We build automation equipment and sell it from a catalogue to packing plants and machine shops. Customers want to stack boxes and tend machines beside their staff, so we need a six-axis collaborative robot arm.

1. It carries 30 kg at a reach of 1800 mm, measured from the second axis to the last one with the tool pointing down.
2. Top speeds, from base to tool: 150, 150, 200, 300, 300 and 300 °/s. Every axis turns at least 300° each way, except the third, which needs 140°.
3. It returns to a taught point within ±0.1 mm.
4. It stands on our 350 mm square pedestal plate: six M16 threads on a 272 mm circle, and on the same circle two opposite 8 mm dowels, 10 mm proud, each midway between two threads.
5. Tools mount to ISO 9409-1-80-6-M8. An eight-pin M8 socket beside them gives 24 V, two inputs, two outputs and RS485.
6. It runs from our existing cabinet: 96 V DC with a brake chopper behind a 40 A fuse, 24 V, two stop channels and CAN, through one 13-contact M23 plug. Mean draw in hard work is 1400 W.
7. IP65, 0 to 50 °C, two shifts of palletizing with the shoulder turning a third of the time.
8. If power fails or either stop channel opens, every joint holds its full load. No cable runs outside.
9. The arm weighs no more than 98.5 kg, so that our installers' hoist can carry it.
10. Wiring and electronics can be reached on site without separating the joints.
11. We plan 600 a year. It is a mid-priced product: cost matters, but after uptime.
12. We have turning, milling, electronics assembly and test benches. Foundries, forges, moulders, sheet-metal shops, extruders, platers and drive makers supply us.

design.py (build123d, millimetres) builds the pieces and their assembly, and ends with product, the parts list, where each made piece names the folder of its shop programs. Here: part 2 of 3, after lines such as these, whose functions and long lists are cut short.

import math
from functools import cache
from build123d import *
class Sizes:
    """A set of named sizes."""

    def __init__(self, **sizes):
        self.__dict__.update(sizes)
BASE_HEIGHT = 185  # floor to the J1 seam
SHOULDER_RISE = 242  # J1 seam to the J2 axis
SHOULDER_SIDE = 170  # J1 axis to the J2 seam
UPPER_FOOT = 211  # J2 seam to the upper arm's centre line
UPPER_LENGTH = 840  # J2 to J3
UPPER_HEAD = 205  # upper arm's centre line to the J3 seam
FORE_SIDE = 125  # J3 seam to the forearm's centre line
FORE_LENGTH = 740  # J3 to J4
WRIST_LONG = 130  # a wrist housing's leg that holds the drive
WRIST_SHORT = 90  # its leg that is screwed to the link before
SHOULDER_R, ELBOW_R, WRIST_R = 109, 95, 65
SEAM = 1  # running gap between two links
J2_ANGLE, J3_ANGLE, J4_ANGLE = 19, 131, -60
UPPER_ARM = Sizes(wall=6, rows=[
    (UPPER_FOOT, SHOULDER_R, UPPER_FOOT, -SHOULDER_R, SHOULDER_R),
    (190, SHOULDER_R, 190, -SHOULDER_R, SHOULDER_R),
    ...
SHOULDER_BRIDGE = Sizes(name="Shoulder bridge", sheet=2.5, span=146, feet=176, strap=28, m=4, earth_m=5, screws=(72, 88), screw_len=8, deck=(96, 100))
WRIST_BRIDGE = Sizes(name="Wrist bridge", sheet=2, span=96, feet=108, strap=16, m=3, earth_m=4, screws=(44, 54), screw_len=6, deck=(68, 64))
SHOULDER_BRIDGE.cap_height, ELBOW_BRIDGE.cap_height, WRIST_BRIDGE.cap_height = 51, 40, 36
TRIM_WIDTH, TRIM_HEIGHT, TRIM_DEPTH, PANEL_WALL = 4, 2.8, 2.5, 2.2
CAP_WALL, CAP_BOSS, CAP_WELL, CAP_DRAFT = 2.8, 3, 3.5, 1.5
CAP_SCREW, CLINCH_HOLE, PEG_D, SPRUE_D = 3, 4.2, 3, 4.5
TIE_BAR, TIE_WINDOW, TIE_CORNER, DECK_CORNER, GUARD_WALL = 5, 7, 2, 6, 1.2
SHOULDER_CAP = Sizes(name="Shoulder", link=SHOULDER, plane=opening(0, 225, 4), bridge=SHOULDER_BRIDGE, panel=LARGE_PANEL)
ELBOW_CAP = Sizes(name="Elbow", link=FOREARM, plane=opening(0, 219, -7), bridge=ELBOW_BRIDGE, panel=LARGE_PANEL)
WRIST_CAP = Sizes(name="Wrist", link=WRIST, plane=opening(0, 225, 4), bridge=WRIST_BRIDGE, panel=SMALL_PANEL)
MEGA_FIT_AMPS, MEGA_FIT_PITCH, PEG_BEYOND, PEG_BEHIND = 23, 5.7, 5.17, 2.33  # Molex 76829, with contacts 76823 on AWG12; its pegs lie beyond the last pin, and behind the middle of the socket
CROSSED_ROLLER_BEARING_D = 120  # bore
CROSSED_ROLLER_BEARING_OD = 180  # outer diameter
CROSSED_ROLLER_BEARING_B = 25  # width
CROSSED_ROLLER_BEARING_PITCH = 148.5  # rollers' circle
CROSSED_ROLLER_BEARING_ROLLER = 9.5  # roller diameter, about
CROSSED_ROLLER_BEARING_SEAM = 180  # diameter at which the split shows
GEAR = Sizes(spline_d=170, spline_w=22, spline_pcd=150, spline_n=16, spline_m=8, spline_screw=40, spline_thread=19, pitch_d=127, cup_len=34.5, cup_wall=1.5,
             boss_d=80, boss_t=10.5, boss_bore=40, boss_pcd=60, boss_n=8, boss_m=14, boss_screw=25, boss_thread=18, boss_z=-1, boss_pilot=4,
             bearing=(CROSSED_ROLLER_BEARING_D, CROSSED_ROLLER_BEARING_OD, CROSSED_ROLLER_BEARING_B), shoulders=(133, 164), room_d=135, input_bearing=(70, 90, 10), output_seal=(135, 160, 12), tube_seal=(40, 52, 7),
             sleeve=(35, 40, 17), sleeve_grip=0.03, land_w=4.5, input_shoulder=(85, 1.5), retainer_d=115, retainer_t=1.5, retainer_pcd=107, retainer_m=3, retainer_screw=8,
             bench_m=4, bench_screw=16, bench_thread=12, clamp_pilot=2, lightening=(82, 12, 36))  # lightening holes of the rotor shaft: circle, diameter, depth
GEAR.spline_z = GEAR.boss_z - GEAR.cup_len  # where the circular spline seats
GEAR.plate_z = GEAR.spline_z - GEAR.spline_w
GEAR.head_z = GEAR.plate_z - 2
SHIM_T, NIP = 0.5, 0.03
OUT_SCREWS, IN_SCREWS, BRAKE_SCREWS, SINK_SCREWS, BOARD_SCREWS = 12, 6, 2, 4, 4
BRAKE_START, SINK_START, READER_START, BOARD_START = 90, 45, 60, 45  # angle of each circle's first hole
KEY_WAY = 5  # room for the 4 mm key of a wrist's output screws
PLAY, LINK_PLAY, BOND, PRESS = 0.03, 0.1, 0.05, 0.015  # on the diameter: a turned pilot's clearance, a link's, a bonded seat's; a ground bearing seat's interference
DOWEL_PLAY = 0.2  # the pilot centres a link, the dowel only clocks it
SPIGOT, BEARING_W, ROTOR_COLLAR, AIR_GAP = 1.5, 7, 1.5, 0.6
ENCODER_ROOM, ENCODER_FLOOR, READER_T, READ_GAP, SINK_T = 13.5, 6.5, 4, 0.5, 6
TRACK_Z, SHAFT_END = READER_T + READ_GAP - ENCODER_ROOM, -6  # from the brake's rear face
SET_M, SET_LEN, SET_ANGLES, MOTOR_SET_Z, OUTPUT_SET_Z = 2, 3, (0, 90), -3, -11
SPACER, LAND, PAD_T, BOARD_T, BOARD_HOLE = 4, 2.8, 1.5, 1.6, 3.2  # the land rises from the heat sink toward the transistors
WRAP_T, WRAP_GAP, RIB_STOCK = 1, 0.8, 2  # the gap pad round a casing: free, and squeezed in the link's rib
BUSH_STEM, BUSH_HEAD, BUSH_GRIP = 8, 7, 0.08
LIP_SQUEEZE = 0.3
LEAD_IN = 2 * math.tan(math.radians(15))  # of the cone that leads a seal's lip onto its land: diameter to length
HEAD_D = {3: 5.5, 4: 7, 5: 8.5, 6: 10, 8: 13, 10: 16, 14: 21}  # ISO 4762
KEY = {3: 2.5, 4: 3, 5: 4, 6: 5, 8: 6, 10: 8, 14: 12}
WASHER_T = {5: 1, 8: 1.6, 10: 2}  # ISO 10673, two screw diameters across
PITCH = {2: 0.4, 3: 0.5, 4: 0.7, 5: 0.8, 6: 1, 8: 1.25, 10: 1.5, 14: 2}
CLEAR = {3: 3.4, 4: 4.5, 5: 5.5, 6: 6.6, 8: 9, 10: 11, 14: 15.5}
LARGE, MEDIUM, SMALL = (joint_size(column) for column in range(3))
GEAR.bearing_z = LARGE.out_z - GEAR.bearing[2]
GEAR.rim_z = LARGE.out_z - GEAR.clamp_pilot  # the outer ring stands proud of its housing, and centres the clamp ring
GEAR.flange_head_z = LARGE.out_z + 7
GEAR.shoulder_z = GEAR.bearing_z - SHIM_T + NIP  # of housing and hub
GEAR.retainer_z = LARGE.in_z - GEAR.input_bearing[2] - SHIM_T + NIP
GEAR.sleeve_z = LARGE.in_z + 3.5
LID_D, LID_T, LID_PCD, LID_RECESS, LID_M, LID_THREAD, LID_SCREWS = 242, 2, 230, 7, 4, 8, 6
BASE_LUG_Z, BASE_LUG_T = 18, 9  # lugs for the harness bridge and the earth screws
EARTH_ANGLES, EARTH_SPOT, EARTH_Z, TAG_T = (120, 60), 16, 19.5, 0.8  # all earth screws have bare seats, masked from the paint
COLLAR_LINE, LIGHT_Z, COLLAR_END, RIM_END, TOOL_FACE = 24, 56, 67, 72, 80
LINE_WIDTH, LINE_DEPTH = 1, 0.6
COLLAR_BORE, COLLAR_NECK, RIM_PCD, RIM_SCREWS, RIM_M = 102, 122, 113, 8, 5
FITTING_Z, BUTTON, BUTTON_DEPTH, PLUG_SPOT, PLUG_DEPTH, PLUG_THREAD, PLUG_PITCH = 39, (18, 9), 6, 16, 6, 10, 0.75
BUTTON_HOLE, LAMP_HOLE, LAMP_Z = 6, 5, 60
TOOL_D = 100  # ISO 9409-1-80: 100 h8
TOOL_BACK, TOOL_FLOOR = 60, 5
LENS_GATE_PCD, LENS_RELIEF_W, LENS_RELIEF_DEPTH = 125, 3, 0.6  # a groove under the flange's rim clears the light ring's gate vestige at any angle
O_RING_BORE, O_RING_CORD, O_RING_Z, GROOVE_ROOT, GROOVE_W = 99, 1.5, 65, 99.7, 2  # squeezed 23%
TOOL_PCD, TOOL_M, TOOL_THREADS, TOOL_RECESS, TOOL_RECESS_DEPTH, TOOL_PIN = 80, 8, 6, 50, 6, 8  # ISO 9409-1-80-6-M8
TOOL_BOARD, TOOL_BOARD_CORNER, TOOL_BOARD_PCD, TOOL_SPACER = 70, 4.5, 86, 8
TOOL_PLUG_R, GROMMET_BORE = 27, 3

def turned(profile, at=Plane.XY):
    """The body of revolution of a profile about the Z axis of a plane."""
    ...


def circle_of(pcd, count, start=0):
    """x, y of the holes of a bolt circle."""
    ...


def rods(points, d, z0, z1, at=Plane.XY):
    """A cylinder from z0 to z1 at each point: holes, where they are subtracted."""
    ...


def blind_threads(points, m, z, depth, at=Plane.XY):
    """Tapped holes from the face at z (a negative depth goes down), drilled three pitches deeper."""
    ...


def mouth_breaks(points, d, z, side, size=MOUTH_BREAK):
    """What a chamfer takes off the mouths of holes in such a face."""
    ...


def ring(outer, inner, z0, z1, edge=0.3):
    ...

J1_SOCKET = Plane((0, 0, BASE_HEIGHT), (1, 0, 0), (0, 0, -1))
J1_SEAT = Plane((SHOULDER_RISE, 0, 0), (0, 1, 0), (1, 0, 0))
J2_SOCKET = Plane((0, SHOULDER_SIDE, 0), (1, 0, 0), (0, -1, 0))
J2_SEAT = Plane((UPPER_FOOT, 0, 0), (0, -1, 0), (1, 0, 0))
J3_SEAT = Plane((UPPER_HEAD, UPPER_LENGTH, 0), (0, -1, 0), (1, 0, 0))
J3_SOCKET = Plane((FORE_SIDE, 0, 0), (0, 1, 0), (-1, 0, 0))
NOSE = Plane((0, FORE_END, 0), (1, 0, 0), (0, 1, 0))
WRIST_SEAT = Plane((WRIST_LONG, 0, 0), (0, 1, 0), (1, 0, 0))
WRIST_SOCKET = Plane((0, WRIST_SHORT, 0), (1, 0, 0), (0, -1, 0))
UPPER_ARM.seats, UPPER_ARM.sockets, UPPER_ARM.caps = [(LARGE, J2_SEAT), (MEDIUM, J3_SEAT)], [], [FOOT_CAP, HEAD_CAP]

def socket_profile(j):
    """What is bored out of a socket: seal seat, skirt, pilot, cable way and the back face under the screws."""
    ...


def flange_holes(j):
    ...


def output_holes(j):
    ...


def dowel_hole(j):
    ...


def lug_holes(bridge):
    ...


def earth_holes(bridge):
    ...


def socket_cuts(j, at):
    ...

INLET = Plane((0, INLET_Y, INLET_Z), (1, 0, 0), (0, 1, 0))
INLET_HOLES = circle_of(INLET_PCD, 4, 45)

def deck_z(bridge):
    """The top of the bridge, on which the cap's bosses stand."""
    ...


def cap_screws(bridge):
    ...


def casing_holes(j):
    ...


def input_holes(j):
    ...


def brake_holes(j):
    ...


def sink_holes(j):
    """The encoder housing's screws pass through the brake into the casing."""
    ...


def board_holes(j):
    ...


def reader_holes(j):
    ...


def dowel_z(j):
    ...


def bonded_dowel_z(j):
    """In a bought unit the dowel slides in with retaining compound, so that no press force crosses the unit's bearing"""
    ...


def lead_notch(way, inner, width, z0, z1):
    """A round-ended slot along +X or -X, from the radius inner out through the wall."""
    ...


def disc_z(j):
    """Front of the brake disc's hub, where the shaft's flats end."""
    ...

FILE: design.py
def output_flange_profile(j):
    bore, hub, pilot = j.tube_nose + BOND, j.tube_d + 6, j.wave_d + 5 - PLAY
    return [(bore, j.out_z - SPIGOT, 0.4), (pilot, j.out_z - SPIGOT, 0.4), (pilot, j.out_z), (j.out_d - 1, j.out_z, 0.3), (j.out_d - 1, j.face_z, 0.5), (hub, j.face_z), (hub, j.face_z + 5, 0.5), (bore, j.face_z + 5)]


def make_output_flange(j):
    """Clamped between the reducer's output and the next link; it turns the cable tube."""
    with BuildPart() as flange:
        add(turned(output_flange_profile(j)))
        add(rods(output_holes(j), CLEAR[j.out_m], j.out_z, j.face_z) + rods(dowel_hole(j), j.dowel + DOWEL_PLAY, j.out_z, j.face_z), mode=Mode.SUBTRACT)
    return flange.part


def sleeve_seat():
    """On the large tube: the shoulder at the hub, a relief over which the seal's sleeve slides, and its seat."""
    (bore, _, length), nose, stop = GEAR.sleeve, GEAR.boss_z - GEAR.boss_pilot, GEAR.sleeve_z
    return [(LARGE.tube_nose, nose), (bore - 0.2, nose), (bore - 0.2, stop + length + 1), (bore + GEAR.sleeve_grip, stop + length), (bore + GEAR.sleeve_grip, stop), (LARGE.tube_d, stop, 0.3)]


def tube_profile(j):
    (front, rear), ring_z = j.tube_ends, j.encoder_z + SHAFT_END
    shoulder = sleeve_seat() if j is LARGE else [(j.tube_nose, j.out_z - SPIGOT), (j.tube_d, j.out_z - SPIGOT, 0.5)]
    return [(j.tube_bore, front, 0.4), (j.tube_nose, front, 0.4), *shoulder, (j.tube_d, ring_z, 0.5), (j.tube_seat - PLAY, ring_z), (j.tube_seat - PLAY, rear, 0.4), (j.tube_bore, rear, 0.4)]


def make_cable_tube(j):
    """Keeps the wires off the fast shaft, and brings the output's angle back to the encoder."""
    with BuildPart() as tube:
        add(turned(tube_profile(j)))
    return tube.part


def encoder_housing_profile(j):
    rim, seat, back, outside, pilot = j.encoder_z + j.skirt, j.floor_z - j.steady_w, j.rear_z - LAND, j.skirt_d + 5, j.floor_z + READER_T - 1
    return [(j.skirt_d, rim, 0.4), (outside, rim, 0.3), (outside, j.rear_z + SINK_T), (j.sink_d, j.rear_z + SINK_T, 0.3), (j.sink_d, back), (j.steady_d - 3, back),
            (j.steady_d - 3, seat), (j.steady_d + PLAY, seat), (j.steady_d + PLAY, j.floor_z, 0.4), (j.track_d + 2, j.floor_z), (j.track_d + 2, pilot, 0.4), (j.track_d + 5, pilot),
            (j.track_d + 5, j.encoder_z), (j.skirt_d, j.encoder_z)]


def reader_notch(j):
    return 1, j.track_d / 2 - 5, j.lead_bay / 2 + 1, j.floor_z, j.encoder_z + j.skirt


def land_edges(j):
    """The land lies at -X of this x, and within this y to either side."""
    return j.pad_x + j.pad[0] / 2, j.pad[1] / 2


def lead_way(j):
    """Inner radius and width of the two bays in heat sink and board: motor leads pass at -X, brake and encoder leads at +X."""
    return j.brake_d / 2 + 3, j.lead_bay


def counterbore(m):
    return HEAD_D[m] + 1 if m > 3 else 6


def key_grooves():
    """y and floor of the two grooves in the small encoder housing, along which a key reaches the link's first two output screws."""
    along, across = output_holes(SMALL)[0]
    return round(across, 1), round(along + KEY_WAY / 2 - WRIST_LONG, 1)


def make_encoder_housing(j):
    """Holds the reader and the tube's bearing; its rear face is the drive board's heat sink. It comes off by its four screws, and leaves the brake on."""
    with BuildPart() as housing:
        add(turned(encoder_housing_profile(j)))
        with BuildSketch(Plane.XY.offset(j.rear_z)):
            Circle(j.sink_d)
            with Locations((land_edges(j)[0], 0)):
                Rectangle(j.sink_d / 2, j.pad[1], align=(Align.MAX, Align.CENTER), mode=Mode.SUBTRACT)
        extrude(amount=-LAND, mode=Mode.SUBTRACT)
        for points, m, head_z in ((sink_holes(j), j.brake_m, j.sink_head_z), (reader_holes(j), 3, j.rear_z + 2)):
            add(rods(points, CLEAR[m], head_z, j.encoder_z) + rods(points, counterbore(m), j.rear_z - LAND, head_z), mode=Mode.SUBTRACT)
        add(blind_threads(board_holes(j), 3, j.rear_z, SINK_T), mode=Mode.SUBTRACT)
        add([lead_notch(*reader_notch(j)), *(lead_notch(way, *lead_way(j), j.rear_z - LAND, j.encoder_z + j.skirt) for way in (1, -1))], mode=Mode.SUBTRACT)
        if j is SMALL:
            y, floor = key_grooves()
            with BuildSketch(Plane.XY.offset(floor)):
                with Locations((0, y), (0, -y)):
                    Rectangle(j.sink_d, KEY_WAY)
            extrude(amount=j.rear_z - floor, mode=Mode.SUBTRACT)
    return housing.part


def peg_holes(j):
    """For the Mega-Fit sockets of the motor and of the 96 V, which only the arm's boards have."""
    power = [(x + end * (MEGA_FIT_PITCH / 2 + PEG_BEYOND), y + math.copysign(PEG_BEHIND, y)) for x, y in j.power_plugs[:j.mega_fits] for end in (1, -1)]
    return power and power + [(j.motor_plug_x + PEG_BEHIND, end * (MEGA_FIT_PITCH + PEG_BEYOND)) for end in (1, -1)]


def make_drive_board(j):
    with BuildPart() as board:
        with BuildSketch():
            Circle(j.board_d / 2)
            Circle(j.board_hole / 2, mode=Mode.SUBTRACT)
            with Locations(*board_holes(j)):
                Circle(BOARD_HOLE / 2, mode=Mode.SUBTRACT)
        extrude(amount=BOARD_T)
        add([lead_notch(way, *lead_way(j), 0, BOARD_T) for way in (1, -1)] + rods(peg_holes(j), 3, 0, BOARD_T), mode=Mode.SUBTRACT)
    return board.part


# ================================================================ the large gear: made pieces. Their faces are closed with flange sealant, and the room is packed with grease
def out_thread(j):
    return round(j.out_screw - WASHER_T[j.out_m] - j.web - j.disc_t + 2 * PITCH[j.out_m])


SPLINE_HOLES = circle_of(GEAR.spline_pcd, GEAR.spline_n, 180 / GEAR.spline_n)
BOSS_HOLES = circle_of(GEAR.boss_pcd, GEAR.boss_n)
CLAMP_HOLES, HUB_HOLES = circle_of(LARGE.flange_pcd, 6), circle_of(LARGE.out_pcd, 3, 60)  # small screws keep the gear together while it is out of the arm
RETAINER_HOLES = circle_of(GEAR.retainer_pcd, 6)


def gear_housing_profile():
    j, g = LARGE, GEAR
    seat, pilot, rear, cone = g.bearing[1] + PLAY, g.spline_d + PLAY, g.spline_z - 6, (j.land_d - j.flange_d) / LEAD_IN
    return [(seat, g.rim_z, 0.5), (j.flange_d, g.rim_z, 0.3), (j.flange_d, g.land_w + cone), (j.land_d, g.land_w), (j.land_d, 0, 0.3), (j.body_d - PLAY, 0), (j.body_d - PLAY, rear, 0.8), (pilot, rear, 0.5), (pilot, g.spline_z),
            (g.room_d, g.spline_z, 0.5), (g.room_d, g.bearing_z - 2), (g.shoulders[1], g.bearing_z - 2), (g.shoulders[1], g.shoulder_z), (seat, g.shoulder_z)]


def make_gear_housing():
    """Carries the crossed roller bearing and the circular spline. The seam seal's land is raised, so that the lip passes clear of screw heads and clamp ring and first touches the cone."""
    j, g = LARGE, GEAR
    with BuildPart() as housing:
        add(turned(gear_housing_profile()))
        add(rods(flange_holes(j), CLEAR[j.flange_m], 0, g.rim_z) + blind_threads(CLAMP_HOLES, g.bench_m, g.rim_z, -g.bench_thread), mode=Mode.SUBTRACT)
        add(blind_threads(SPLINE_HOLES, g.spline_m, g.spline_z, g.spline_thread), mode=Mode.SUBTRACT)
    return housing.part


def clamp_ring_profile():
    j, g = LARGE, GEAR
    _, seal_d, seal_w = g.output_seal
    stop, pilot, boss = j.out_z + 0.5 + seal_w, g.bearing[1] + PLAY, j.flange_pcd - HEAD_D[j.flange_m] - 2
    return [(pilot, g.rim_z, 0.3), (j.flange_d, g.rim_z, 0.3), (j.flange_d, j.flange_t, 0.3), (boss, j.flange_t), (boss, stop + 1, 2), (seal_d - 4, stop + 1), (seal_d - 4, stop), (seal_d, stop),
            (seal_d, j.out_z, 2), (pilot, j.out_z)]


def make_clamp_ring():
    """Seats on the housing's rim, closes the bearing's split outer ring, and holds the output's seal. With 14 kN on each screw the cartridge holds 3600 N m in its link."""
    j, g = LARGE, GEAR
    with BuildPart() as clamp:
        add(turned(clamp_ring_profile()))
        add(rods(flange_holes(j), CLEAR[j.flange_m], g.rim_z, j.flange_t) + rods(CLAMP_HOLES, CLEAR[g.bench_m], g.rim_z, j.flange_t), mode=Mode.SUBTRACT)
    return clamp.part


def hub_profile(grinding_stock=0):
    j, g = LARGE, GEAR
    bore, seat, nose = j.tube_nose + BOND, g.bearing[0] + PRESS + grinding_stock, g.boss_z - g.boss_pilot
    return [(bore, nose, 0.3), (g.boss_bore - PLAY, nose, 0.5), (g.boss_bore - PLAY, g.boss_z), (g.boss_d, g.boss_z), (g.boss_d, g.boss_z + 1), (g.shoulders[0], g.boss_z + 1, 0.5), (g.shoulders[0], g.shoulder_z, 0.3),
            (seat, g.shoulder_z), (seat, j.out_z, 0.8), (j.web_hole - PLAY, j.out_z), (j.web_hole - PLAY, j.out_z + 3, 0.5), (bore, j.out_z + 3)]


def make_output_hub():
    """Joins the flexspline to the bearing's inner ring, and turns the cable tube."""
    j, g = LARGE, GEAR
    with BuildPart() as hub:
        add(turned(hub_profile()))
        add(blind_threads(BOSS_HOLES, g.boss_m, g.boss_z, g.boss_thread), mode=Mode.SUBTRACT)
        add(blind_threads(output_holes(j), j.out_m, j.out_z, -out_thread(j)) + blind_threads(HUB_HOLES, g.bench_m, j.out_z, -g.bench_thread), mode=Mode.SUBTRACT)
    return hub.part


def hub_flange_profile():
    j, face = LARGE, GEAR.shoulders[0]
    return [(j.web_hole, j.out_z, 0.5), (face, j.out_z), (j.out_d - PLAY, j.out_z + 2), (j.out_d - PLAY, j.face_z, 0.5), (j.web_hole, j.face_z, 0.5)]


def make_hub_flange():
    """Holds the inner ring on the hub and centres the next link; the output's seal runs on it."""
    j, g = LARGE, GEAR
    with BuildPart() as flange:
        add(turned(hub_flange_profile()))
        add(rods(output_holes(j), CLEAR[j.out_m], j.out_z, j.face_z) + rods(dowel_hole(j), j.dowel, dowel_z(j) - 1, j.face_z), mode=Mode.SUBTRACT)
        add(rods(HUB_HOLES, CLEAR[g.bench_m], j.out_z, g.flange_head_z) + rods(HUB_HOLES, counterbore(g.bench_m), g.flange_head_z, j.face_z), mode=Mode.SUBTRACT)
    return flange.part


def bearing_plate_profile():
    j, g = LARGE, GEAR
    seat, (shoulder, shoulder_t) = g.input_bearing[1] + PLAY, g.input_shoulder
    lip, face, floor, pilot = g.plate_z + 4, -j.body_len - SPIGOT, j.in_z + shoulder_t, g.spline_d + PLAY
    return [(pilot, lip, 0.5), (j.body_d - 1, lip, 0.3), (j.body_d - 1, -j.body_len, 0.3), (j.stator_d, -j.body_len), (j.stator_d, face, 0.3), (g.retainer_d, face), (g.retainer_d, g.retainer_z, 0.3),
            (seat, g.retainer_z, 0.3), (seat, j.in_z), (shoulder, j.in_z), (shoulder, floor), (g.room_d, floor), (g.room_d, g.plate_z), (pilot, g.plate_z)]


def make_bearing_plate():
    """Closes the gear toward the motor, and holds the bearing that takes the wave generator's thrust: on its shoulder in driving, on the retainer in braking."""
    j, g = LARGE, GEAR
    with BuildPart() as plate:
        add(turned(bearing_plate_profile()))
        add(rods(SPLINE_HOLES, CLEAR[g.spline_m], g.plate_z, g.head_z) + rods(SPLINE_HOLES, counterbore(g.spline_m), g.head_z, -j.body_len - SPIGOT), mode=Mode.SUBTRACT)
        add(rods(casing_holes(j), j.casing_m, g.plate_z, -j.body_len) + blind_threads(RETAINER_HOLES, g.retainer_m, g.retainer_z, g.retainer_screw), mode=Mode.SUBTRACT)
    return plate.part


def make_bearing_retainer():
    g = GEAR
    with BuildPart() as retainer:
        with BuildSketch():
            Circle(g.retainer_d / 2)
            Circle(g.input_shoulder[0] / 2, mode=Mode.SUBTRACT)
        extrude(amount=g.retainer_t)
        add(rods(RETAINER_HOLES, CLEAR[g.retainer_m], 0, g.retainer_t), mode=Mode.SUBTRACT)
    return retainer.part


def make_shim(bore, outside):
    with BuildPart() as shim:
        with BuildSketch():
            Circle(outside / 2)
            Circle(bore / 2, mode=Mode.SUBTRACT)
        extrude(amount=SHIM_T)
    return shim.part


# ================================================================ joint cartridge: bought units
def make_circular_spline():
    """The fine teeth of the set are drawn as smooth faces."""
    g = GEAR
    with BuildPart() as spline:
        add(turned(ring(g.spline_d, g.pitch_d + 0.3, g.plate_z, g.spline_z, 0.8)))
        add(rods(SPLINE_HOLES, CLEAR[g.spline_m], g.plate_z, g.spline_z), mode=Mode.SUBTRACT)
    return spline.part


def make_flexspline():
    g = GEAR
    teeth, wall, bore, floor = g.pitch_d - 0.9, g.pitch_d - 2.4, g.pitch_d - 2.4 - 2 * g.cup_wall, g.boss_z - g.cup_wall / 2
    with BuildPart() as cup:
        add(turned([(g.boss_bore, g.boss_z, 0.5), (g.boss_d, g.boss_z), (g.boss_d, floor), (wall, floor, 5), (wall, g.spline_z + 1.5), (teeth, g.spline_z), (teeth, g.plate_z), (bore, g.plate_z),
                    (bore, floor - g.cup_wall, 4.5), (g.boss_d, floor - g.cup_wall), (g.boss_d, g.boss_z - g.boss_t), (g.boss_bore, g.boss_z - g.boss_t)]))
        add(rods(BOSS_HOLES, CLEAR[g.boss_m], g.boss_z, g.boss_z - g.boss_t), mode=Mode.SUBTRACT)
    return cup.part


def make_wave_plug():
    """The set's wave generator, with a plain bore in place of the coupling."""
    j, g = LARGE, GEAR
    front = g.spline_z - 0.3
    with BuildPart() as plug:
        add(turned([(j.wave_bore, j.in_z, 0.3), (j.in_d, j.in_z), (j.in_d, g.plate_z), (j.wave_d, g.plate_z, 0.5), (j.wave_d, front, 0.5), (j.wave_bore, front, 0.5)]))
        add(rods(input_holes(j), j.in_m, j.in_z, j.in_z + in_thread(j)), mode=Mode.SUBTRACT)
    return plug.part


def make_crossed_roller_bearing_outer_ring():
    p, h, c = CROSSED_ROLLER_BEARING_PITCH / 2, CROSSED_ROLLER_BEARING_ROLLER * 0.707, CROSSED_ROLLER_BEARING_B / 2
    with BuildPart() as ring:
        with BuildSketch(Plane.XZ):
            with BuildLine():  # the V is the rollers' track
                Polyline((p + 0.25, 0), (CROSSED_ROLLER_BEARING_OD / 2, 0), (CROSSED_ROLLER_BEARING_OD / 2, CROSSED_ROLLER_BEARING_B), (p + 0.25, CROSSED_ROLLER_BEARING_B), (p + 0.25, c + h), (p + 0.25 + h, c), (p + 0.25, c - h), close=True)
            make_face()
        revolve(axis=Axis.Z)
        chamfer(ring.edges().filter_by(GeomType.CIRCLE).group_by(SortBy.RADIUS)[-1], CROSSED_ROLLER_BEARING_B * 0.05)
        with BuildSketch(Plane.XZ):
            with Locations((CROSSED_ROLLER_BEARING_SEAM / 2, c)):
                Rectangle(0.8, CROSSED_ROLLER_BEARING_B * 0.04)
        revolve(axis=Axis.Z, mode=Mode.SUBTRACT)
    return ring.part


def make_crossed_roller_bearing_inner_ring():
    p, h, c = CROSSED_ROLLER_BEARING_PITCH / 2, CROSSED_ROLLER_BEARING_ROLLER * 0.707, CROSSED_ROLLER_BEARING_B / 2
    with BuildPart() as ring:
        with BuildSketch(Plane.XZ):
            with BuildLine():  # the row of crossed rollers is drawn as one ridge on this ring
                Polyline((CROSSED_ROLLER_BEARING_D / 2, 0), (p - 0.25, 0), (p - 0.25, c - h), (p, c - h), (p + h, c), (p, c + h), (p - 0.25, c + h), (p - 0.25, CROSSED_ROLLER_BEARING_B), (CROSSED_ROLLER_BEARING_D / 2, CROSSED_ROLLER_BEARING_B), close=True)
            make_face()
        revolve(axis=Axis.Z)
        chamfer(ring.edges().filter_by(GeomType.CIRCLE).group_by(SortBy.RADIUS)[0], CROSSED_ROLLER_BEARING_B * 0.05)
        with BuildSketch(Plane.XZ):
            with Locations((CROSSED_ROLLER_BEARING_SEAM / 2, c)):
                Rectangle(0.8, CROSSED_ROLLER_BEARING_B * 0.04)
        revolve(axis=Axis.Z, mode=Mode.SUBTRACT)
    return ring.part


def make_shaft_seal(bore, outside, width):
    """Drawn free, from z = 0 up, and open toward z = 0."""
    back, lip = outside + LIP_SQUEEZE, bore - 2 * LIP_SQUEEZE
    with BuildPart() as seal:
        add(turned([(back, 0, 0.4), (back, width, 0.4), (bore + 1, width), (lip, 2.6), (lip, 2), (bore + 3, 1), (bore + 4, width - 2), (outside - 3, width - 2), (outside - 3, 0)]))
    return seal.part


def make_seal_sleeve():
    bore, outside, length = GEAR.sleeve
    with BuildPart() as sleeve:
        add(turned([(bore, 0, 0.4), (outside - 2.5 * LEAD_IN, 0), (outside, 2.5), (outside, length - 2.5), (outside - 2.5 * LEAD_IN, length), (bore, length, 0.4)]))
    return sleeve.part


def in_thread(j):
    return j.in_head_z + j.in_screw - j.in_z + 1


def make_reducer_housing(j):
    rear, top = -j.body_len, j.out_z - 5
    with BuildPart() as housing:
        add(turned([(j.wave_d + 0.9, rear + 1), (j.in_d + 1, rear + 1), (j.in_d + 1, rear - SPIGOT), (j.stator_d, rear - SPIGOT, 0.3), (j.stator_d, rear), (j.body_d - PLAY, rear, 0.8), (j.body_d - PLAY, 0),
                    (j.flange_d, 0, 0.3), (j.flange_d, j.flange_t - 2.5), (j.flange_d - 2.5 * LEAD_IN, j.flange_t), (j.body_d, j.flange_t), (j.body_d, top, 0.8), (j.out_d + 0.9, top), (j.out_d + 0.9, 2), (j.wave_d + 0.9, 2)]))
        add(rods(flange_holes(j), CLEAR[j.flange_m], 0, j.flange_t) + rods(casing_holes(j), j.casing_m, rear, rear + 8), mode=Mode.SUBTRACT)
    return housing.part


def make_reducer_output(j):
    """The inner ring of the crossed roller bearing, with the flexspline."""
    with BuildPart() as output:
        add(turned([(j.wave_d + 0.9, 2.3), (j.out_d - PLAY, 2.3, 0.5), (j.out_d - PLAY, j.out_z, 0.5), (j.wave_d + 5, j.out_z, 0.3), (j.wave_d + 5, j.out_z - 2), (j.wave_d + 0.9, j.out_z - 2)]))
        add(rods(output_holes(j), j.out_m, j.out_z, j.out_z - out_thread(j)) + rods(dowel_hole(j), j.dowel + BOND, j.out_z, bonded_dowel_z(j)), mode=Mode.SUBTRACT)
        add(mouth_breaks(dowel_hole(j), j.dowel, j.out_z, 1), mode=Mode.SUBTRACT)
    return output.part


def make_wave_generator(j):
    with BuildPart() as shaft:
        add(turned([(j.wave_bore, j.in_z, 0.3), (j.in_d, j.in_z, 0.3), (j.in_d, 0.6 - j.body_len), (j.wave_d, 0.6 - j.body_len), (j.wave_d, j.out_z - 3, 0.5), (j.wave_bore, j.out_z - 3)]))
        add(rods(input_holes(j), j.in_m, j.in_z, j.in_z + in_thread(j)), mode=Mode.SUBTRACT)
    return shaft.part


def make_stator_stack(j):
    with BuildPart() as stack:
        add(turned(ring(j.stator_d, j.gap_d, j.stack_z, j.stack_z + j.stack)))
        with BuildSketch(Plane.XY.offset(j.stack_z)):  # slot mouths
            with PolarLocations(j.gap_d / 2, j.slots):
                Rectangle(2.4, 1.2)
        extrude(amount=j.stack, mode=Mode.SUBTRACT)
    return stack.part


def make_windings(j):
    with BuildPart() as windings:
        for z in (j.stack_z - j.winding, j.stack_z + j.stack):
            add(turned(ring(j.stator_d - 5, j.gap_d + 2.6, z, z + j.winding, 1)))
    return windings.part


def make_rotor(j):
    with BuildPart() as rotor:
        add(turned(ring(j.gap_d - 2 * AIR_GAP, j.rotor_bore, j.hub_z, j.rotor_z)))
        with BuildSketch(Plane.XY.offset(j.hub_z)):  # gaps between the magnets
            with PolarLocations(j.gap_d / 2 - AIR_GAP, j.poles):
                Rectangle(4, 0.6)
        extrude(amount=j.stack + 4, mode=Mode.SUBTRACT)
    return rotor.part


def make_bearing_ring(bore, outside, width, outer):
    """One ring of a ball bearing, from z = 0 up; the outer one is drawn with the seals, and with the row of balls as a ridge."""
    split_d, land = bore + 0.35 * (outside - bore) + 0.1 * outer, outside - 0.35 * (outside - bore)
    track = [(split_d, 0.3 * width), (split_d - 0.12 * (outside - bore), 0.5 * width), (split_d, 0.7 * width)]
    profile = [(split_d, 0.3), (land, 0.3), (land, 0), (outside, 0, 0.3), (outside, width, 0.3), (land, width), (land, width - 0.3), (split_d, width - 0.3), *track[::-1]]
    with BuildPart() as race:
        add(turned(profile if outer else [(bore, 0, 0.3), (split_d, 0), *track, (split_d, width), (bore, width, 0.3)]))
    return race.part


def make_brake_body(j):
    """Friction plate, armature and magnet; the disc runs in the gap behind the plate."""
    bore, gap, outside = j.journal + 9, disc_z(j) - 0.8, j.brake_d - PLAY
    with BuildPart() as body:
        add(turned([(bore, j.brake_z - SPIGOT - 0.3), (j.boss_d, j.brake_z - SPIGOT - 0.3), (j.boss_d, j.brake_z, 0.3), (outside, j.brake_z, 0.3), (outside, gap), (outside - 2, gap), (outside - 2, gap - 2.4), (outside, gap - 2.4),
                    (outside, j.encoder_z, 0.5), (bore, j.encoder_z), (bore, gap - 2.4), (j.brake_pcd - 7, gap - 2.4), (j.brake_pcd - 7, gap), (bore, gap)]))
        add(rods(brake_holes(j) + sink_holes(j), CLEAR[j.brake_m], j.brake_z, j.encoder_z) + rods(brake_holes(j), counterbore(j.brake_m), j.brake_head_z, j.encoder_z), mode=Mode.SUBTRACT)
    return body.part


def make_brake_disc(j):
    """It floats on the shaft's flats."""
    with BuildPart() as disc:
        add(rods([(0, 0)], j.journal + 7, disc_z(j), disc_z(j) - 10) + rods([(0, 0)], j.brake_pcd - 8.5, disc_z(j) - 1, disc_z(j) - 3))
        with BuildSketch(Plane.XY.offset(disc_z(j))):
            Circle(j.journal / 2)
            Rectangle(j.journal + 1, j.flats + LINK_PLAY, mode=Mode.INTERSECT)
        extrude(amount=-10, mode=Mode.SUBTRACT)
    return disc.part


def set_screw_seats(seat_d, z):
    """Where the set screws of an encoder ring lie when their tips bear on the seat."""
    return [Rot(0, 0, angle) * Pos((seat_d - PLAY) / 2 + SET_LEN, 0, z) * Rot(0, 90, 0) for angle in SET_ANGLES]


def set_screw_holes(seat_d, z):
    return [seat * rods([(0, 0)], SET_M, 1, -SET_LEN - 1)[0] for seat in set_screw_seats(seat_d, z)]


def make_motor_encoder_ring(j):
    """For both rings and the reader, z = 0 is the brake's rear face."""
    hub, inner = j.ring_seat + 2 * SET_LEN, j.inner_track_d + 2
    with BuildPart() as track:
        add(turned([(j.ring_seat, -1, 0.3), (hub, -1), (hub, SHAFT_END + 1), (j.track_d, SHAFT_END + 1), (j.track_d, TRACK_Z), (inner, TRACK_Z), (inner, SHAFT_END), (j.ring_seat, SHAFT_END)]))
        add(set_screw_holes(j.ring_seat, MOTOR_SET_Z), mode=Mode.SUBTRACT)
    return track.part


def make_output_encoder_ring(j):
    bore, hub, end = j.tube_seat, j.tube_seat + 2 * SET_LEN, 0.5 - ENCODER_ROOM
    with BuildPart() as track:
        add(turned([(bore, TRACK_Z + 2, 0.3), (j.inner_track_d, TRACK_Z + 2), (j.inner_track_d, TRACK_Z), (hub, TRACK_Z), (hub, end), (bore, end)]))
        add(set_screw_holes(bore, OUTPUT_SET_Z), mode=Mode.SUBTRACT)
    return track.part


def make_encoder_reader(j):
    """The block at +X is the Wiegand sensor, which counts the motor's turns without power."""
    with BuildPart() as reader:
        add(turned(ring(j.track_d + 2 - PLAY, j.steady_d + 1, -ENCODER_ROOM, READER_T - ENCODER_ROOM)))
        add(rods(reader_holes(j), 3, -ENCODER_ROOM, READER_T - ENCODER_ROOM), mode=Mode.SUBTRACT)
        with BuildSketch(Plane.XZ.shift_origin((j.track_d / 2, 0, -ENCODER_ROOM))):
            Polygon((0, 0.5), (5, 0.5), (5, 2 * READER_T), (1, 2 * READER_T), (1, READER_T - 0.5), (0, READER_T - 0.5), align=None)
        extrude(amount=5, both=True)
    return reader.part


def make_seam_seal(j):
    """Drawn free. One lip runs on the other link's face, outside its screws; the second on the reducer's flange."""
    z0, z1, heel, lip, back = SEAM + 0.5, SEAM + 0.5 + j.seal_w, j.land_d + 1.6, j.land_d - 2 * LIP_SQUEEZE, j.seal_d + LIP_SQUEEZE
    with BuildPart() as seal:
        add(turned([(back, z0), (back, z1, 0.4), (heel, z1), (lip, z0 + 1.4), (lip, z0 + 0.6), (j.land_d + 2.4, z0 + 0.6), (heel + 2, z1 - 1.5), (j.seal_d - 3, z1 - 1.5), (j.seal_d - 3, z0),
                    (j.seal_d, -LIP_SQUEEZE), (j.seal_d + 2.6, -LIP_SQUEEZE)]))
    return seal.part


def make_gap_pad(j):
    """Drawn at its free thickness; the board squeezes it."""
    with BuildPart() as pad:
        with BuildSketch():
            Rectangle(*j.pad)
        extrude(amount=-PAD_T)
    return pad.part


def make_casing_wrap(j):
    """A strip of gap pad round the casing, drawn at its free thickness. Its film face slides into the link's rib."""
    with BuildPart() as wrap:
        add(turned(ring(j.collar_d + 2 * WRAP_T, j.collar_d, j.rib[1] - 1, j.rib[0] + 1, 0.1)))
    return wrap.part


def make_tube_bush(j):
    """Its bell mouth keeps the wires off the tube's end and off the board. z = 0 is the end of the tube."""
    stem, head = j.tube_bore + BUSH_GRIP, j.board_hole - 1
    with BuildPart() as bush:
        add(turned([(j.bush_bore, -BUSH_STEM, 0.5), (stem, -BUSH_STEM, 0.3), (stem, 0), (head, 0), (head, BUSH_HEAD), (j.bush_bore, BUSH_HEAD)]))
        fillet(bush.edges().filter_by(GeomType.CIRCLE).group_by(Axis.Z)[-1].sort_by(SortBy.RADIUS)[0], (head - j.bush_bore) / 2 - 0.3)
    return bush.part


# ================================================================ tool end
BUTTON_SEAT = Plane((BUTTON_DEPTH - WRIST_R, 0, FITTING_Z), (0, 1, 0), (-1, 0, 0))
PLUG_SEAT = Plane((0, WRIST_R - PLUG_DEPTH, FITTING_Z), (1, 0, 0), (0, 1, 0))

LAMP_WAY = Plane((COLLAR_NECK / 2, 0, LAMP_Z), (0, 1, 0), (1, 0, 0))
COLLAR_WEB = SMALL.face_z + SMALL.web
RIM_HOLES = circle_of(RIM_PCD, RIM_SCREWS, 180 / RIM_SCREWS)
TOOL_BOARD_HOLES = circle_of(TOOL_BOARD_PCD, BOARD_SCREWS, BOARD_START)
TOOL_HOLES, TOOL_PIN_HOLE = circle_of(TOOL_PCD, TOOL_THREADS, 30), circle_of(TOOL_PCD, 1)
RIM_THREAD, TOOL_THREAD, TOOL_PIN_DEPTH = 12, 12, 10
TOOL_BOARD_THREAD = COLLAR_WEB - 8  # where these threads end


def collar_profile():
    j, outside = SMALL, 2 * WRIST_R
    return [(j.seal_d, SEAM, 0.5), (outside, SEAM, 0.5), (outside, LIGHT_Z, 0.3), (COLLAR_NECK, LIGHT_Z), (COLLAR_NECK, COLLAR_END, 0.5), (COLLAR_BORE, COLLAR_END, 0.5), (COLLAR_BORE, COLLAR_WEB),
            (j.web_hole, COLLAR_WEB, 0.5), *socket_profile(j)[9:2:-1]]


def make_tool_collar():
    with BuildPart() as collar:
        add(turned(collar_profile()))
        add(turned(ring(2 * WRIST_R + 2, 2 * (WRIST_R - LINE_DEPTH), COLLAR_LINE - LINE_WIDTH / 2, COLLAR_LINE + LINE_WIDTH / 2, 0.05)), mode=Mode.SUBTRACT)
        add(socket_cuts(SMALL, Plane.XY)[1:], mode=Mode.SUBTRACT)
        add(blind_threads(RIM_HOLES, RIM_M, COLLAR_END, -RIM_THREAD), mode=Mode.SUBTRACT)
        add(rods(TOOL_BOARD_HOLES, 3, COLLAR_WEB, TOOL_BOARD_THREAD) + rods(TOOL_BOARD_HOLES, CLEAR[3], TOOL_BOARD_THREAD, SMALL.step_z), mode=Mode.SUBTRACT)
        with BuildSketch(BUTTON_SEAT):
            SlotOverall(*BUTTON)
        extrude(amount=BUTTON_DEPTH, mode=Mode.SUBTRACT)
        for at, d, z in ((BUTTON_SEAT, BUTTON_HOLE, -12), (PLUG_SEAT, PLUG_SPOT, PLUG_DEPTH + 1), (PLUG_SEAT, PLUG_THREAD, -12), (LAMP_WAY.offset(1), LAMP_HOLE, -14)):
            add(rods([(0, 0)], d, 0, z, at), mode=Mode.SUBTRACT)
    return collar.part


def light_ring_profile():
    """It slides over the LED strip, open end first. Bonded all round at both ends, it seals the strip's wire hole."""
    top = COLLAR_END - 0.2
    return [(COLLAR_NECK + 0.3, top), (2 * WRIST_R - 0.3, top), (2 * WRIST_R, LIGHT_Z), (2 * WRIST_R - 4.4, LIGHT_Z), (2 * WRIST_R - 4.7, top - 1.5), (COLLAR_NECK + 0.3, top - 1.5)]


def make_light_ring():
    with BuildPart() as lens:
        add(turned(light_ring_profile()))
    return lens.part


def tool_flange_profile():
    pilot, floor = COLLAR_BORE - LINK_PLAY, TOOL_FACE - TOOL_RECESS_DEPTH
    return [(0, floor - TOOL_FLOOR), (60, floor - TOOL_FLOOR), (60, TOOL_BACK, 0.5), (94, TOOL_BACK, 0.5), (94, COLLAR_END - 4.5), (pilot, COLLAR_END - 4.5, 0.5), (pilot, COLLAR_END), (2 * WRIST_R, COLLAR_END, 0.3),
            (2 * WRIST_R, RIM_END, 1.5), (TOOL_D - PLAY, RIM_END), (TOOL_D - PLAY, TOOL_FACE, 1), (TOOL_RECESS, TOOL_FACE, 0.5), (TOOL_RECESS, floor), (0, floor)]


def make_tool_flange():
    with BuildPart() as flange:
        add(turned(tool_flange_profile()))
        add(turned(ring(COLLAR_BORE + 1, GROOVE_ROOT, O_RING_Z - GROOVE_W / 2, O_RING_Z + GROOVE_W / 2, 0.05)), mode=Mode.SUBTRACT)
        add(blind_threads(TOOL_HOLES, TOOL_M, TOOL_FACE, -TOOL_THREAD) + rods(TOOL_PIN_HOLE, TOOL_PIN, TOOL_FACE, TOOL_FACE - TOOL_PIN_DEPTH), mode=Mode.SUBTRACT)
        with BuildSketch(Plane.XY.offset(COLLAR_END)):
            Circle((LENS_GATE_PCD + LENS_RELIEF_W) / 2)
            Circle((LENS_GATE_PCD - LENS_RELIEF_W) / 2, mode=Mode.SUBTRACT)
        extrude(amount=LENS_RELIEF_DEPTH, mode=Mode.SUBTRACT)
        add(mouth_breaks(TOOL_HOLES, TOOL_M, TOOL_FACE, 1) + mouth_breaks(TOOL_PIN_HOLE, TOOL_PIN, TOOL_FACE, 1), mode=Mode.SUBTRACT)
        with Locations(*[(x, y, RIM_END) for x, y in RIM_HOLES]):
            CounterSinkHole(CLEAR[RIM_M] / 2, 1.12 * RIM_M, counter_sink_angle=90)
    return flange.part


def make_tool_board():
    with BuildPart() as board:
        with BuildSketch():
            RectangleRounded(TOOL_BOARD, TOOL_BOARD, TOOL_BOARD_CORNER)
            Circle(SMALL.board_hole / 2, mode=Mode.SUBTRACT)
            with Locations(*TOOL_BOARD_HOLES):
                Circle(BOARD_HOLE / 2, mode=Mode.SUBTRACT)
        extrude(amount=BOARD_T)
    return board.part


def make_tool_grommet():
    hole = SMALL.board_hole
    with BuildPart() as grommet:
        add(turned([(GROMMET_BORE, -1.5, 0.5), (hole + 3, -1.5, 0.8), (hole + 3, 0), (hole, 0), (hole, BOARD_T), (hole + 3, BOARD_T), (hole + 3, BOARD_T + 1.5, 0.8), (GROMMET_BORE, BOARD_T + 1.5, 0.5)]))
    return grommet.part


def make_led_strip():
    with BuildPart() as strip:
        add(turned(ring(COLLAR_NECK + 2.4, COLLAR_NECK + BOND, LAMP_Z - 2.3, LAMP_Z + 2.7, 0.1)))
    return strip.part


def make_guide_button():
    with BuildPart() as button:
        with BuildSketch():
            SlotOverall(BUTTON[0] - 0.1, BUTTON[1] - 0.1)
        extrude(amount=BUTTON_DEPTH + 0.6)
        fillet(button.edges().group_by(Axis.Z)[-1], 1.2)
    return button.part


def make_tool_socket():
    with BuildPart() as socket:
        add(turned([(0, -11), (PLUG_THREAD, -11, 0.5), (PLUG_THREAD, BUTTON_DEPTH + 0.5, 0.4), (7.5, BUTTON_DEPTH + 0.5), (7.5, 1), (5.5, 1), (5.5, PLUG_DEPTH), (0, PLUG_DEPTH)]))
        with BuildSketch():
            RegularPolygon(5.8, 6, major_radius=False)
            Circle(4.5, mode=Mode.SUBTRACT)
        extrude(amount=2.5)
        add(rods([(0, 0), *circle_of(3.6, 7)], 0.7, 2, PLUG_DEPTH), mode=Mode.SUBTRACT)
    return socket.part


# ================================================================ standard parts
def make_inlet_socket():
    with BuildPart() as socket:
        with BuildSketch():
            RectangleRounded(28, 28, 3)
        extrude(amount=3)
        add(turned([(0, -12), (19.8, -12, 0.5), (19.8, 1), (21, 1), (21, 9), (23, 9), (23, 21, 0.6), (19, 21), (19, 8), (0, 8)]))
        add(rods(circle_of(13, 9)[:5], 2, 8, 16) + rods(circle_of(13, 9)[5:] + circle_of(4, 4), 1, 8, 16))
        add(rods(INLET_HOLES, 3.2, 0, 3), mode=Mode.SUBTRACT)
    return socket.part


def make_cap_screw(m, length):
    with BuildPart() as screw:
        add(rods([(0, 0)], HEAD_D[m], 0, m) + rods([(0, 0)], m, 0, -length))
        with BuildSketch(Plane.XY.offset(m)):
            RegularPolygon(KEY[m] / 2, 6, major_radius=False)
        extrude(amount=-m / 2, mode=Mode.SUBTRACT)
    return screw.part


def make_set_screw():
    with BuildPart() as screw:
        add(turned([(0, 0), (SET_M, 0), (SET_M, -SET_LEN, 0.25), (0, -SET_LEN)]))
        with BuildSketch():
            RegularPolygon(0.45, 6, major_radius=False)
        extrude(amount=-1.2, mode=Mode.SUBTRACT)
    return screw.part


def make_output_screw(j):
    """Its captive washer spreads the preload on the casting."""
    with BuildPart() as screw:
        add(rods([(0, 0)], 2 * j.out_m, 0, WASHER_T[j.out_m]))
        add(Pos(0, 0, WASHER_T[j.out_m]) * make_cap_screw(j.out_m, j.out_screw))
    return screw.part


def make_clinch_nut():
    with BuildPart() as nut:
        add(turned([(CAP_SCREW, -0.9), (CLINCH_HOLE, -0.9), (CLINCH_HOLE, 0), (6.3, 0), (6.3, 1.5), (CAP_SCREW, 1.5)]))
    return nut.part


def make_flange_o_ring():
    with BuildPart() as o_ring:
        Torus((O_RING_BORE + O_RING_CORD) / 2, O_RING_CORD / 2)
    return o_ring.part


def make_countersunk_screw(m, length):
    with BuildPart() as screw:
        add(turned([(0, 0), (2.24 * m, 0), (m, -0.62 * m), (m, -length), (0, -length)]))
        with BuildSketch():
            RegularPolygon(0.3 * m, 6, major_radius=False)
        extrude(amount=-0.4 * m, mode=Mode.SUBTRACT)
    return screw.part


def make_dowel(j):
    with BuildPart() as pin:
        add(turned([(0, 0), (j.dowel, 0, 0.4), (j.dowel, j.dowel_len, 0.4), (0, j.dowel_len)]))
    return pin.part


def make_spacer(length):
    with BuildPart() as sleeve:
        add(turned(ring(6, 3.2, 0, length, 0.1)))
    return sleeve.part


# ================================================================ where the links stand
def frame(x_dir, y_dir):
    return Plane((0, 0, 0), x_dir, Vector(x_dir).cross(Vector(y_dir))).location


def point(place, x=0, y=0, z=0):
    return [round(v, 4) for v in (place * Pos(x, y, z)).position]


def way(place, x=0, y=0, z=0):
    return [round(v, 6) for v in ((place * Pos(x, y, z)).position - place.position).normalized()]


J2_HEIGHT = BASE_HEIGHT + SHOULDER_RISE
AFTER_J2 = Pos(-SHOULDER_SIDE - UPPER_FOOT, 0, J2_HEIGHT) * Rot(J2_ANGLE, 0, 0)
AFTER_J3 = AFTER_J2 * Pos(UPPER_HEAD + FORE_SIDE, 0, UPPER_LENGTH) * Rot(J3_ANGLE, 0, 0)
AFTER_J4 = AFTER_J3 * Pos(-WRIST_LONG - WRIST_SHORT, 0, FORE_LENGTH) * Rot(J4_ANGLE, 0, 0)
FLIP = Rot(180, 0, 0)
LINK_AT = {
    "base": Location(),
    "shoulder": Pos(0, 0, J2_HEIGHT) * frame((0, 0, -1), (-1, 0, 0)),
    "upper arm": AFTER_J2 * frame((1, 0, 0), (0, 0, 1)),
    "forearm": AFTER_J3 * frame((-1, 0, 0), (0, 0, 1)),
    "wrist 1": AFTER_J3 * Pos(0, 0, FORE_LENGTH) * frame((-1, 0, 0), (0, 0, -1)),
    "wrist 2": AFTER_J4 * frame((0, 0, 1), (1, 0, 0)),
    "wrist 3": AFTER_J4 * Pos(0, 0, WRIST_LONG + WRIST_SHORT) * frame((0, -1, 0), (0, 0, -1)),
}
TOOL_AT = LINK_AT["wrist 3"] * WRIST_SEAT.location
NOSE_AT = LINK_AT["forearm"] * NOSE.location
LID_AT = Pos(0, 0, LID_RECESS - LID_T)


def axis(name, size, holder, seat, driven, socket, drawn=0, travel=360, inverted=False):
    """holder: the body that the cartridge sits in; driven: the body on its output. J1 and J2 sit in the link that they move."""
    return Sizes(name=name, j=size, holder=holder, seat=seat, driven=driven, socket=socket, rotor=f"{name} rotor", range=[-travel - drawn, travel - drawn], inverted=inverted)


AXES = J1, J2, J3, J4, J5, J6 = (
    axis("J1", LARGE, "shoulder", LINK_AT["shoulder"] * J1_SEAT.location, "base", J1_SOCKET.location, inverted=True),
    axis("J2", LARGE, "upper arm", LINK_AT["upper arm"] * J2_SEAT.location, "shoulder", LINK_AT["shoulder"] * J2_SOCKET.location, -J2_ANGLE, inverted=True),
    axis("J3", MEDIUM, "upper arm", LINK_AT["upper arm"] * J3_SEAT.location, "forearm", LINK_AT["forearm"] * J3_SOCKET.location, J3_ANGLE, 160),
    axis("J4", SMALL, "forearm", LINK_AT["wrist 1"] * WRIST_SEAT.location, "wrist 2", LINK_AT["wrist 2"] * WRIST_SOCKET.location, -J4_ANGLE),
    axis("J5", SMALL, "wrist 2", LINK_AT["wrist 2"] * WRIST_SEAT.location, "wrist 3", LINK_AT["wrist 3"] * WRIST_SOCKET.location),
    axis("J6", SMALL, "wrist 3", TOOL_AT, "tool", TOOL_AT),
)

# ================================================================ copies, joins and order of assembly
PLACES, JOINS = {}, []
BODIES = {name: [] for name in ("base", "shoulder", "upper arm", "forearm", "wrist 2", "wrist 3", "tool", *(a.rotor for a in AXES))}


def copy(piece, body, place):
    """Notes one more copy of a piece, and gives its name."""
    PLACES.setdefault(piece, []).append(place)
    BODIES[body].append(f"{piece}-{len(PLACES[piece])}")
    return BODIES[body][-1]


def screw_name(m, length):
    """Cap screws are of class 12.9 and set with thread lock; the short ones, which stretch little or which service takes out, have a patch."""
    return f"Screw M{m}x{length}" + (" with nylon patch" if length <= max(2 * m, 8) else "")


def screws(m, length, body, place, points, z, side=1):
    """The step that drives cap screws from that side of a frame; their heads bear at z."""
    names = [copy(screw_name(m, length), body, place * Pos(x, y, z) * (Location() if side > 0 else FLIP)) for x, y in points]
    return put(names, place, side, length + 2)


def put(names, place, side, travel):
    return {"put": names, "from": way(place, z=side), "travel": travel}


def group(name, steps, place, side, travel):
    return [{"group": name, "steps": steps}, put(["@" + name], place, side, travel)]


def rings(name, inner_body, outer_body, place):
    return [copy(f"{name} {n}", body, place) for n, body in (("inner", inner_body), ("outer", outer_body))]


def build_unit_gear(a, shaft, tube, dowel):
    """J3 to J6: the rotor and the cable tube go on a bought unit."""
    j, seat = a.j, a.seat
    gear, a.wave = copy(f"{j.name} reducer housing", a.holder, seat), copy(f"{j.name} wave generator", a.rotor, seat)
    a.output, flange = (copy(f"{j.name} {n}", a.driven, a.socket) for n in ("reducer output", "output flange"))
    JOINS.extend([[tube, flange, "glue"], [dowel, a.output, "glue"]])  # retaining compound
    return [
        {"put": [gear, a.output, a.wave]},
        put([dowel], seat, 1, 15),
        *group(f"{a.name} rotor and shaft", [{"put": [shaft]}, put([a.magnets], seat, -1, 120)], seat, -1, 20),
        screws(j.in_m, j.in_screw, a.rotor, seat, input_holes(j), j.in_head_z, -1),
        *group(f"{a.name} output shaft", [{"put": [flange]}, put([tube], seat, -1, 30)], seat, 1, 60 - j.board_z),
    ]


def build_large_gear(a, shaft, tube, dowel):
    """J1 and J2: the output bearing goes in from the front, the component set and the rotor from behind."""
    j, g, seat = a.j, GEAR, a.seat
    housing, clamp, plate, spline = (copy(f"Large {n}", a.holder, seat) for n in ("gear housing", "clamp ring", "bearing plate", "circular spline"))
    hub, flange, a.output = (copy(f"Large {n}", a.driven, a.socket) for n in ("output hub", "output flange", "flexspline"))
    a.wave = copy("Large wave generator", a.rotor, seat)
    bearing = rings("Large output bearing", a.driven, a.holder, seat * Pos(0, 0, g.bearing_z))
    front = rings("Large input bearing", a.rotor, a.holder, seat * Pos(0, 0, j.in_z - g.input_bearing[2]))
    seal = copy("Large output seal", a.holder, seat * Pos(0, 0, j.out_z + 0.5))
    tube_seal = copy("Large tube seal", a.rotor, seat * Pos(0, 0, j.in_z + 3 + g.tube_seal[2]) * FLIP)
    outer_shim, inner_shim = (copy(f"Large {n} shim", body, seat * Pos(0, 0, g.bearing_z - SHIM_T)) for n, body in (("outer", a.holder), ("inner", a.driven)))
    input_shim, retainer = (copy(f"Large {n}", a.holder, seat * Pos(0, 0, g.retainer_z - below)) for n, below in (("input shim", NIP), ("bearing retainer", g.retainer_t)))
    sleeve = copy("Large seal sleeve", a.driven, a.socket * Pos(0, 0, g.sleeve_z))
    JOINS.append([tube, hub, "glue"])
    JOINS.extend([*pair, "press"] for pair in ((bearing[0], hub), (front[0], shaft), (seal, clamp), (tube_seal, a.wave), (sleeve, tube), (dowel, flange)))
    located = [{"put": [plate]}, put(front, seat, -1, 20), put([input_shim], seat, -1, 10), put([retainer], seat, -1, 10),
               screws(g.retainer_m, g.retainer_screw, a.holder, seat, RETAINER_HOLES, g.retainer_z - g.retainer_t, -1)]
    rotor = [{"put": [shaft]}, put([a.magnets], seat, -1, 120),
             *group(f"{a.name} plate and bearing", located, seat, 1, 25),
             *group(f"{a.name} wave generator and seal", [{"put": [a.wave]}, put([tube_seal], seat, 1, 25)], seat, 1, 15),
             screws(j.in_m, j.in_screw, a.rotor, seat, input_holes(j), j.in_head_z, -1)]
    return [
        {"put": [housing]},
        put([outer_shim], seat, 1, 30),
        *group(f"{a.name} hub and bearing", [{"put": [hub]}, put([inner_shim], seat, 1, 35), put(bearing, seat, 1, 35)], seat, 1, 45),
        *group(f"{a.name} clamp ring and seal", [{"put": [clamp]}, put([seal], seat, -1, 20)], seat, 1, 15),
        screws(g.bench_m, g.bench_screw, a.holder, seat, CLAMP_HOLES, j.flange_t),
        *group(f"{a.name} flange and dowel", [{"put": [flange]}, put([dowel], seat, 1, 20)], seat, 1, 25),
        screws(g.bench_m, g.bench_screw, a.driven, a.socket, HUB_HOLES, g.flange_head_z),
        put([a.output], seat, -1, 50),
        screws(g.boss_m, g.boss_screw, a.driven, a.socket, BOSS_HOLES, g.boss_z - g.boss_t, -1),
        put([spline], seat, -1, 30),
        *group(f"{a.name} tube and sleeve", [{"put": [tube]}, put([sleeve], seat, 1, 120)], seat, -1, 130),
        *group(f"{a.name} rotor and shaft", rotor, seat, -1, 160),
        screws(g.spline_m, g.spline_screw, a.holder, seat, SPLINE_HOLES, g.head_z, -1),
    ]


def fit_ring(a, name, body, place, seat_d, z):
    """An encoder ring and its two set screws."""
    at = place * Pos(0, 0, a.j.encoder_z)
    return [put([copy(f"{a.j.rear} {name} encoder ring", body, at)], place, -1, 30), *(put([copy("Set screw", body, at * seat)], at * seat, 1, SET_LEN + 1) for seat in set_screw_seats(seat_d, z))]


def fit_bush(a, side):
    """Pressed into the tube's front end (side 1) or its rear end; bearing and rings pass over it."""
    front, rear = a.j.tube_ends
    bush = copy(f"{a.j.rear} tube bush", a.driven, a.socket * (Pos(0, 0, front) if side > 0 else Pos(0, 0, rear) * FLIP))
    JOINS.append([bush, a.tube, "press"])
    return put([bush], a.seat, side, 2 * BUSH_STEM)


def fit_board(a):
    j, seat = a.j, a.seat
    pad = copy(f"{j.rear} thermal pad", a.holder, seat * Pos(j.pad_x, 0, j.rear_z - LAND))
    spacers = [copy("Board spacer", a.holder, seat * Pos(x, y, j.board_z)) for x, y in board_holes(j)]
    a.board_at = seat * Pos(0, 0, j.board_z) * FLIP
    a.board = copy(f"{j.name} drive board", a.holder, a.board_at)
    JOINS.append([pad, a.sink, "glue"])
    return [fit_bush(a, -1), put([pad, *spacers], seat, -1, 15), put([a.board], seat, -1, 200), screws(3, 10, a.holder, seat, board_holes(j), j.board_z - BOARD_T, -1)]


def fit_cartridge(a, with_board=True):
    """Builds a joint on the bench, slides it into its link and screws its flange down. Nothing behind the casing is bonded to the shaft or the tube."""
    j, seat = a.j, a.seat
    casing, a.stack, a.windings, a.brake, a.sink = (copy(f"{j.name} {n}", a.holder, seat) for n in ("motor casing", "stator", "motor windings", "brake", "encoder housing"))
    shaft, a.magnets, disc = (copy(f"{j.name} {n}", a.rotor, seat) for n in ("rotor shaft", "rotor", "brake disc"))
    a.tube, dowel = copy(f"{j.name} cable tube", a.driven, a.socket), copy(f"{j.rear} dowel", a.driven, a.socket * Pos(*dowel_hole(j)[0], dowel_z(j) if j is LARGE else bonded_dowel_z(j)))
    a.reader = copy(f"{j.rear} encoder reader", a.holder, seat * Pos(0, 0, j.encoder_z))
    bearing = rings(f"{j.rear} rotor bearing", a.rotor, a.holder, seat * Pos(0, 0, j.wall_z + 0.5 - BEARING_W))  # floats in the casing
    steady = rings(f"{j.rear} tube bearing", a.driven, a.holder, seat * Pos(0, 0, j.floor_z - j.steady_w))  # floats on the tube
    JOINS.extend([*pair, "glue"] for pair in ((a.stack, casing), (a.magnets, shaft), (steady[1], a.sink)))  # retaining compound
    JOINS.append([bearing[0], shaft, "press"])
    encoder = [{"put": [a.sink]}, put(steady, seat, 1, 60), put([a.reader], seat, 1, 60), screws(3, 8, a.holder, seat, reader_holes(j), j.rear_z + 2, -1)]
    bench = [
        *(build_large_gear if j is LARGE else build_unit_gear)(a, shaft, a.tube, dowel),
        put(bearing, seat, -1, 80),
        *group(f"{a.name} stator and casing", [{"put": [casing]}, put([a.stack, a.windings], seat, 1, 80)], seat, -1, 140),
        screws(j.casing_m, j.casing_screw, a.holder, seat, casing_holes(j), -j.body_len - j.casing_t, -1),
        put([a.brake, disc], seat, -1, 60),
        screws(j.brake_m, j.brake_screw, a.holder, seat, brake_holes(j), j.brake_head_z, -1),
        *fit_ring(a, "motor", a.rotor, seat, j.ring_seat, MOTOR_SET_Z),
        *fit_ring(a, "output", a.driven, a.socket, j.tube_seat, OUTPUT_SET_Z),
        *group(f"{a.name} encoder", encoder, seat, -1, j.skirt + 35),
        screws(j.brake_m, j.sink_screw, a.holder, seat, sink_holes(j), j.sink_head_z, -1),
        fit_bush(a, 1),
        *(fit_board(a) if with_board else []),
    ]
    if j.rib:
        wrap = copy(f"{j.name} casing thermal pad", a.holder, seat)
        JOINS.append([wrap, casing, "glue"])
        bench.append(put([wrap], seat, -1, 160))
    return [*group(f"{a.name} cartridge", bench, seat, 1, 30 - j.board_z), screws(j.flange_m, j.flange_screw, a.holder, seat, flange_holes(j), j.flange_t)]


def fit_seal(j, link, body, socket):
    seal = copy(f"{j.name} seam seal", body, socket)
    JOINS.append([seal, link, "press"])
    return put([seal], socket, -1, 20)


def output_screws(j, body, socket):
    return put([copy(f"{j.name} output screw", body, socket * Pos(x, y, j.face_z + j.web)) for x, y in output_holes(j)], socket, 1, j.out_screw)


def fit_link(piece, body, place, j, socket):
    """Presses the seal into a link's socket, sets the link on the output before it and screws it on from inside."""
    link = copy(piece, body, place)
    return [*group(f"{link} with seal", [{"put": [link]}, fit_seal(j, link, body, socket)], socket, 1, 70), output_screws(j, body, socket)]


def capped(cap, link, body, casting):
    return Sizes(cap=cap, size=cap.bridge, body=body, casting=casting, at=LINK_AT[link] * cap.plane.location)


OPENINGS = AT_SHOULDER, AT_FOOT, AT_HEAD, AT_ELBOW, AT_WRIST_1, AT_WRIST_2, AT_WRIST_3 = (
    capped(SHOULDER_CAP, "shoulder", "shoulder", "Shoulder-1"), *(capped(cap, "upper arm", "upper arm", "Upper arm-1") for cap in UPPER_ARM.caps), capped(ELBOW_CAP, "forearm", "forearm", "Forearm-1"),
    *(capped(WRIST_CAP, f"wrist {n}", body, f"Wrist housing-{n}") for n, body in enumerate(("forearm", "wrist 2", "wrist 3"), 1)))
AT_BASE = Sizes(size=SHOULDER_BRIDGE, body="base", at=Pos(0, 0, BASE_LUG_Z - SHOULDER_BRIDGE.sheet) * Rot(0, 0, -90))


def fit_guard(o):
    guard = copy("Wrist edge guard" if o.size is WRIST_BRIDGE else "Arm edge guard", o.body, o.at * Pos(0, 0, deck_z(o.size)))
    JOINS.append([guard, o.bridge, "glue"])
    return {"put": [guard], "from": way(o.at, -1), "travel": 2 * TIE_BAR}


def fit_bridge(o):
    o.bridge = copy(o.size.name, o.body, o.at)
    nuts = [copy("Clinch nut", o.body, o.at * Pos(x, y, deck_z(o.size) - o.size.sheet) * FLIP) for x, y in cap_screws(o.size)]
    JOINS.extend([nut, o.bridge, "press"] for nut in nuts)
    o.fixing = screws(o.size.m, 2 * o.size.m, o.body, o.at, lug_holes(o.size), o.size.sheet)
    o.earth = screws(o.size.earth_m, 2 * o.size.earth_m, o.body, o.at, earth_holes(o.size), TAG_T)
    return [*group(f"{o.bridge} with nuts", [{"put": [o.bridge]}, put(nuts, o.at, -1, 5), fit_guard(o)], o.at, 1, 60), o.fixing, o.earth]


def fit_cap(o):
    recess = o.size.cap_height - TRIM_DEPTH
    shell = copy(f"{o.cap.name} cap", o.body, o.at)
    gasket = copy(f"{o.cap.name} gasket", o.body, o.at)
    trim, panel = (copy(f"{o.cap.panel.name} {n}", o.body, o.at * Pos(0, 0, recess)) for n in ("trim ring", "white panel" if o.cap is ELBOW_CAP else "panel"))
    JOINS.extend([piece, shell, "glue"] for piece in (trim, panel))  # the panel sits on a ring of sealing tape, and peels off for service
    JOINS.append([gasket, o.casting, "glue"])
    return [put([gasket], o.at, 1, 70), *group(f"{shell} with trim ring", [{"put": [shell]}, put([trim], o.at, 1, 10)], o.at, 1, 70),
            screws(CAP_SCREW, o.size.screw_len, o.body, o.at, cap_screws(o.size), recess - CAP_WELL), put([panel], o.at, 1, 15)]


def build_base():
    base = copy("Base", "base", Location())
    return [{"put": [base]}, fit_seal(LARGE, base, "base", J1.socket), put([copy("Inlet socket", "base", INLET.location)], INLET.location, 1, 25), screws(3, 8, "base", INLET.location, INLET_HOLES, 3)]
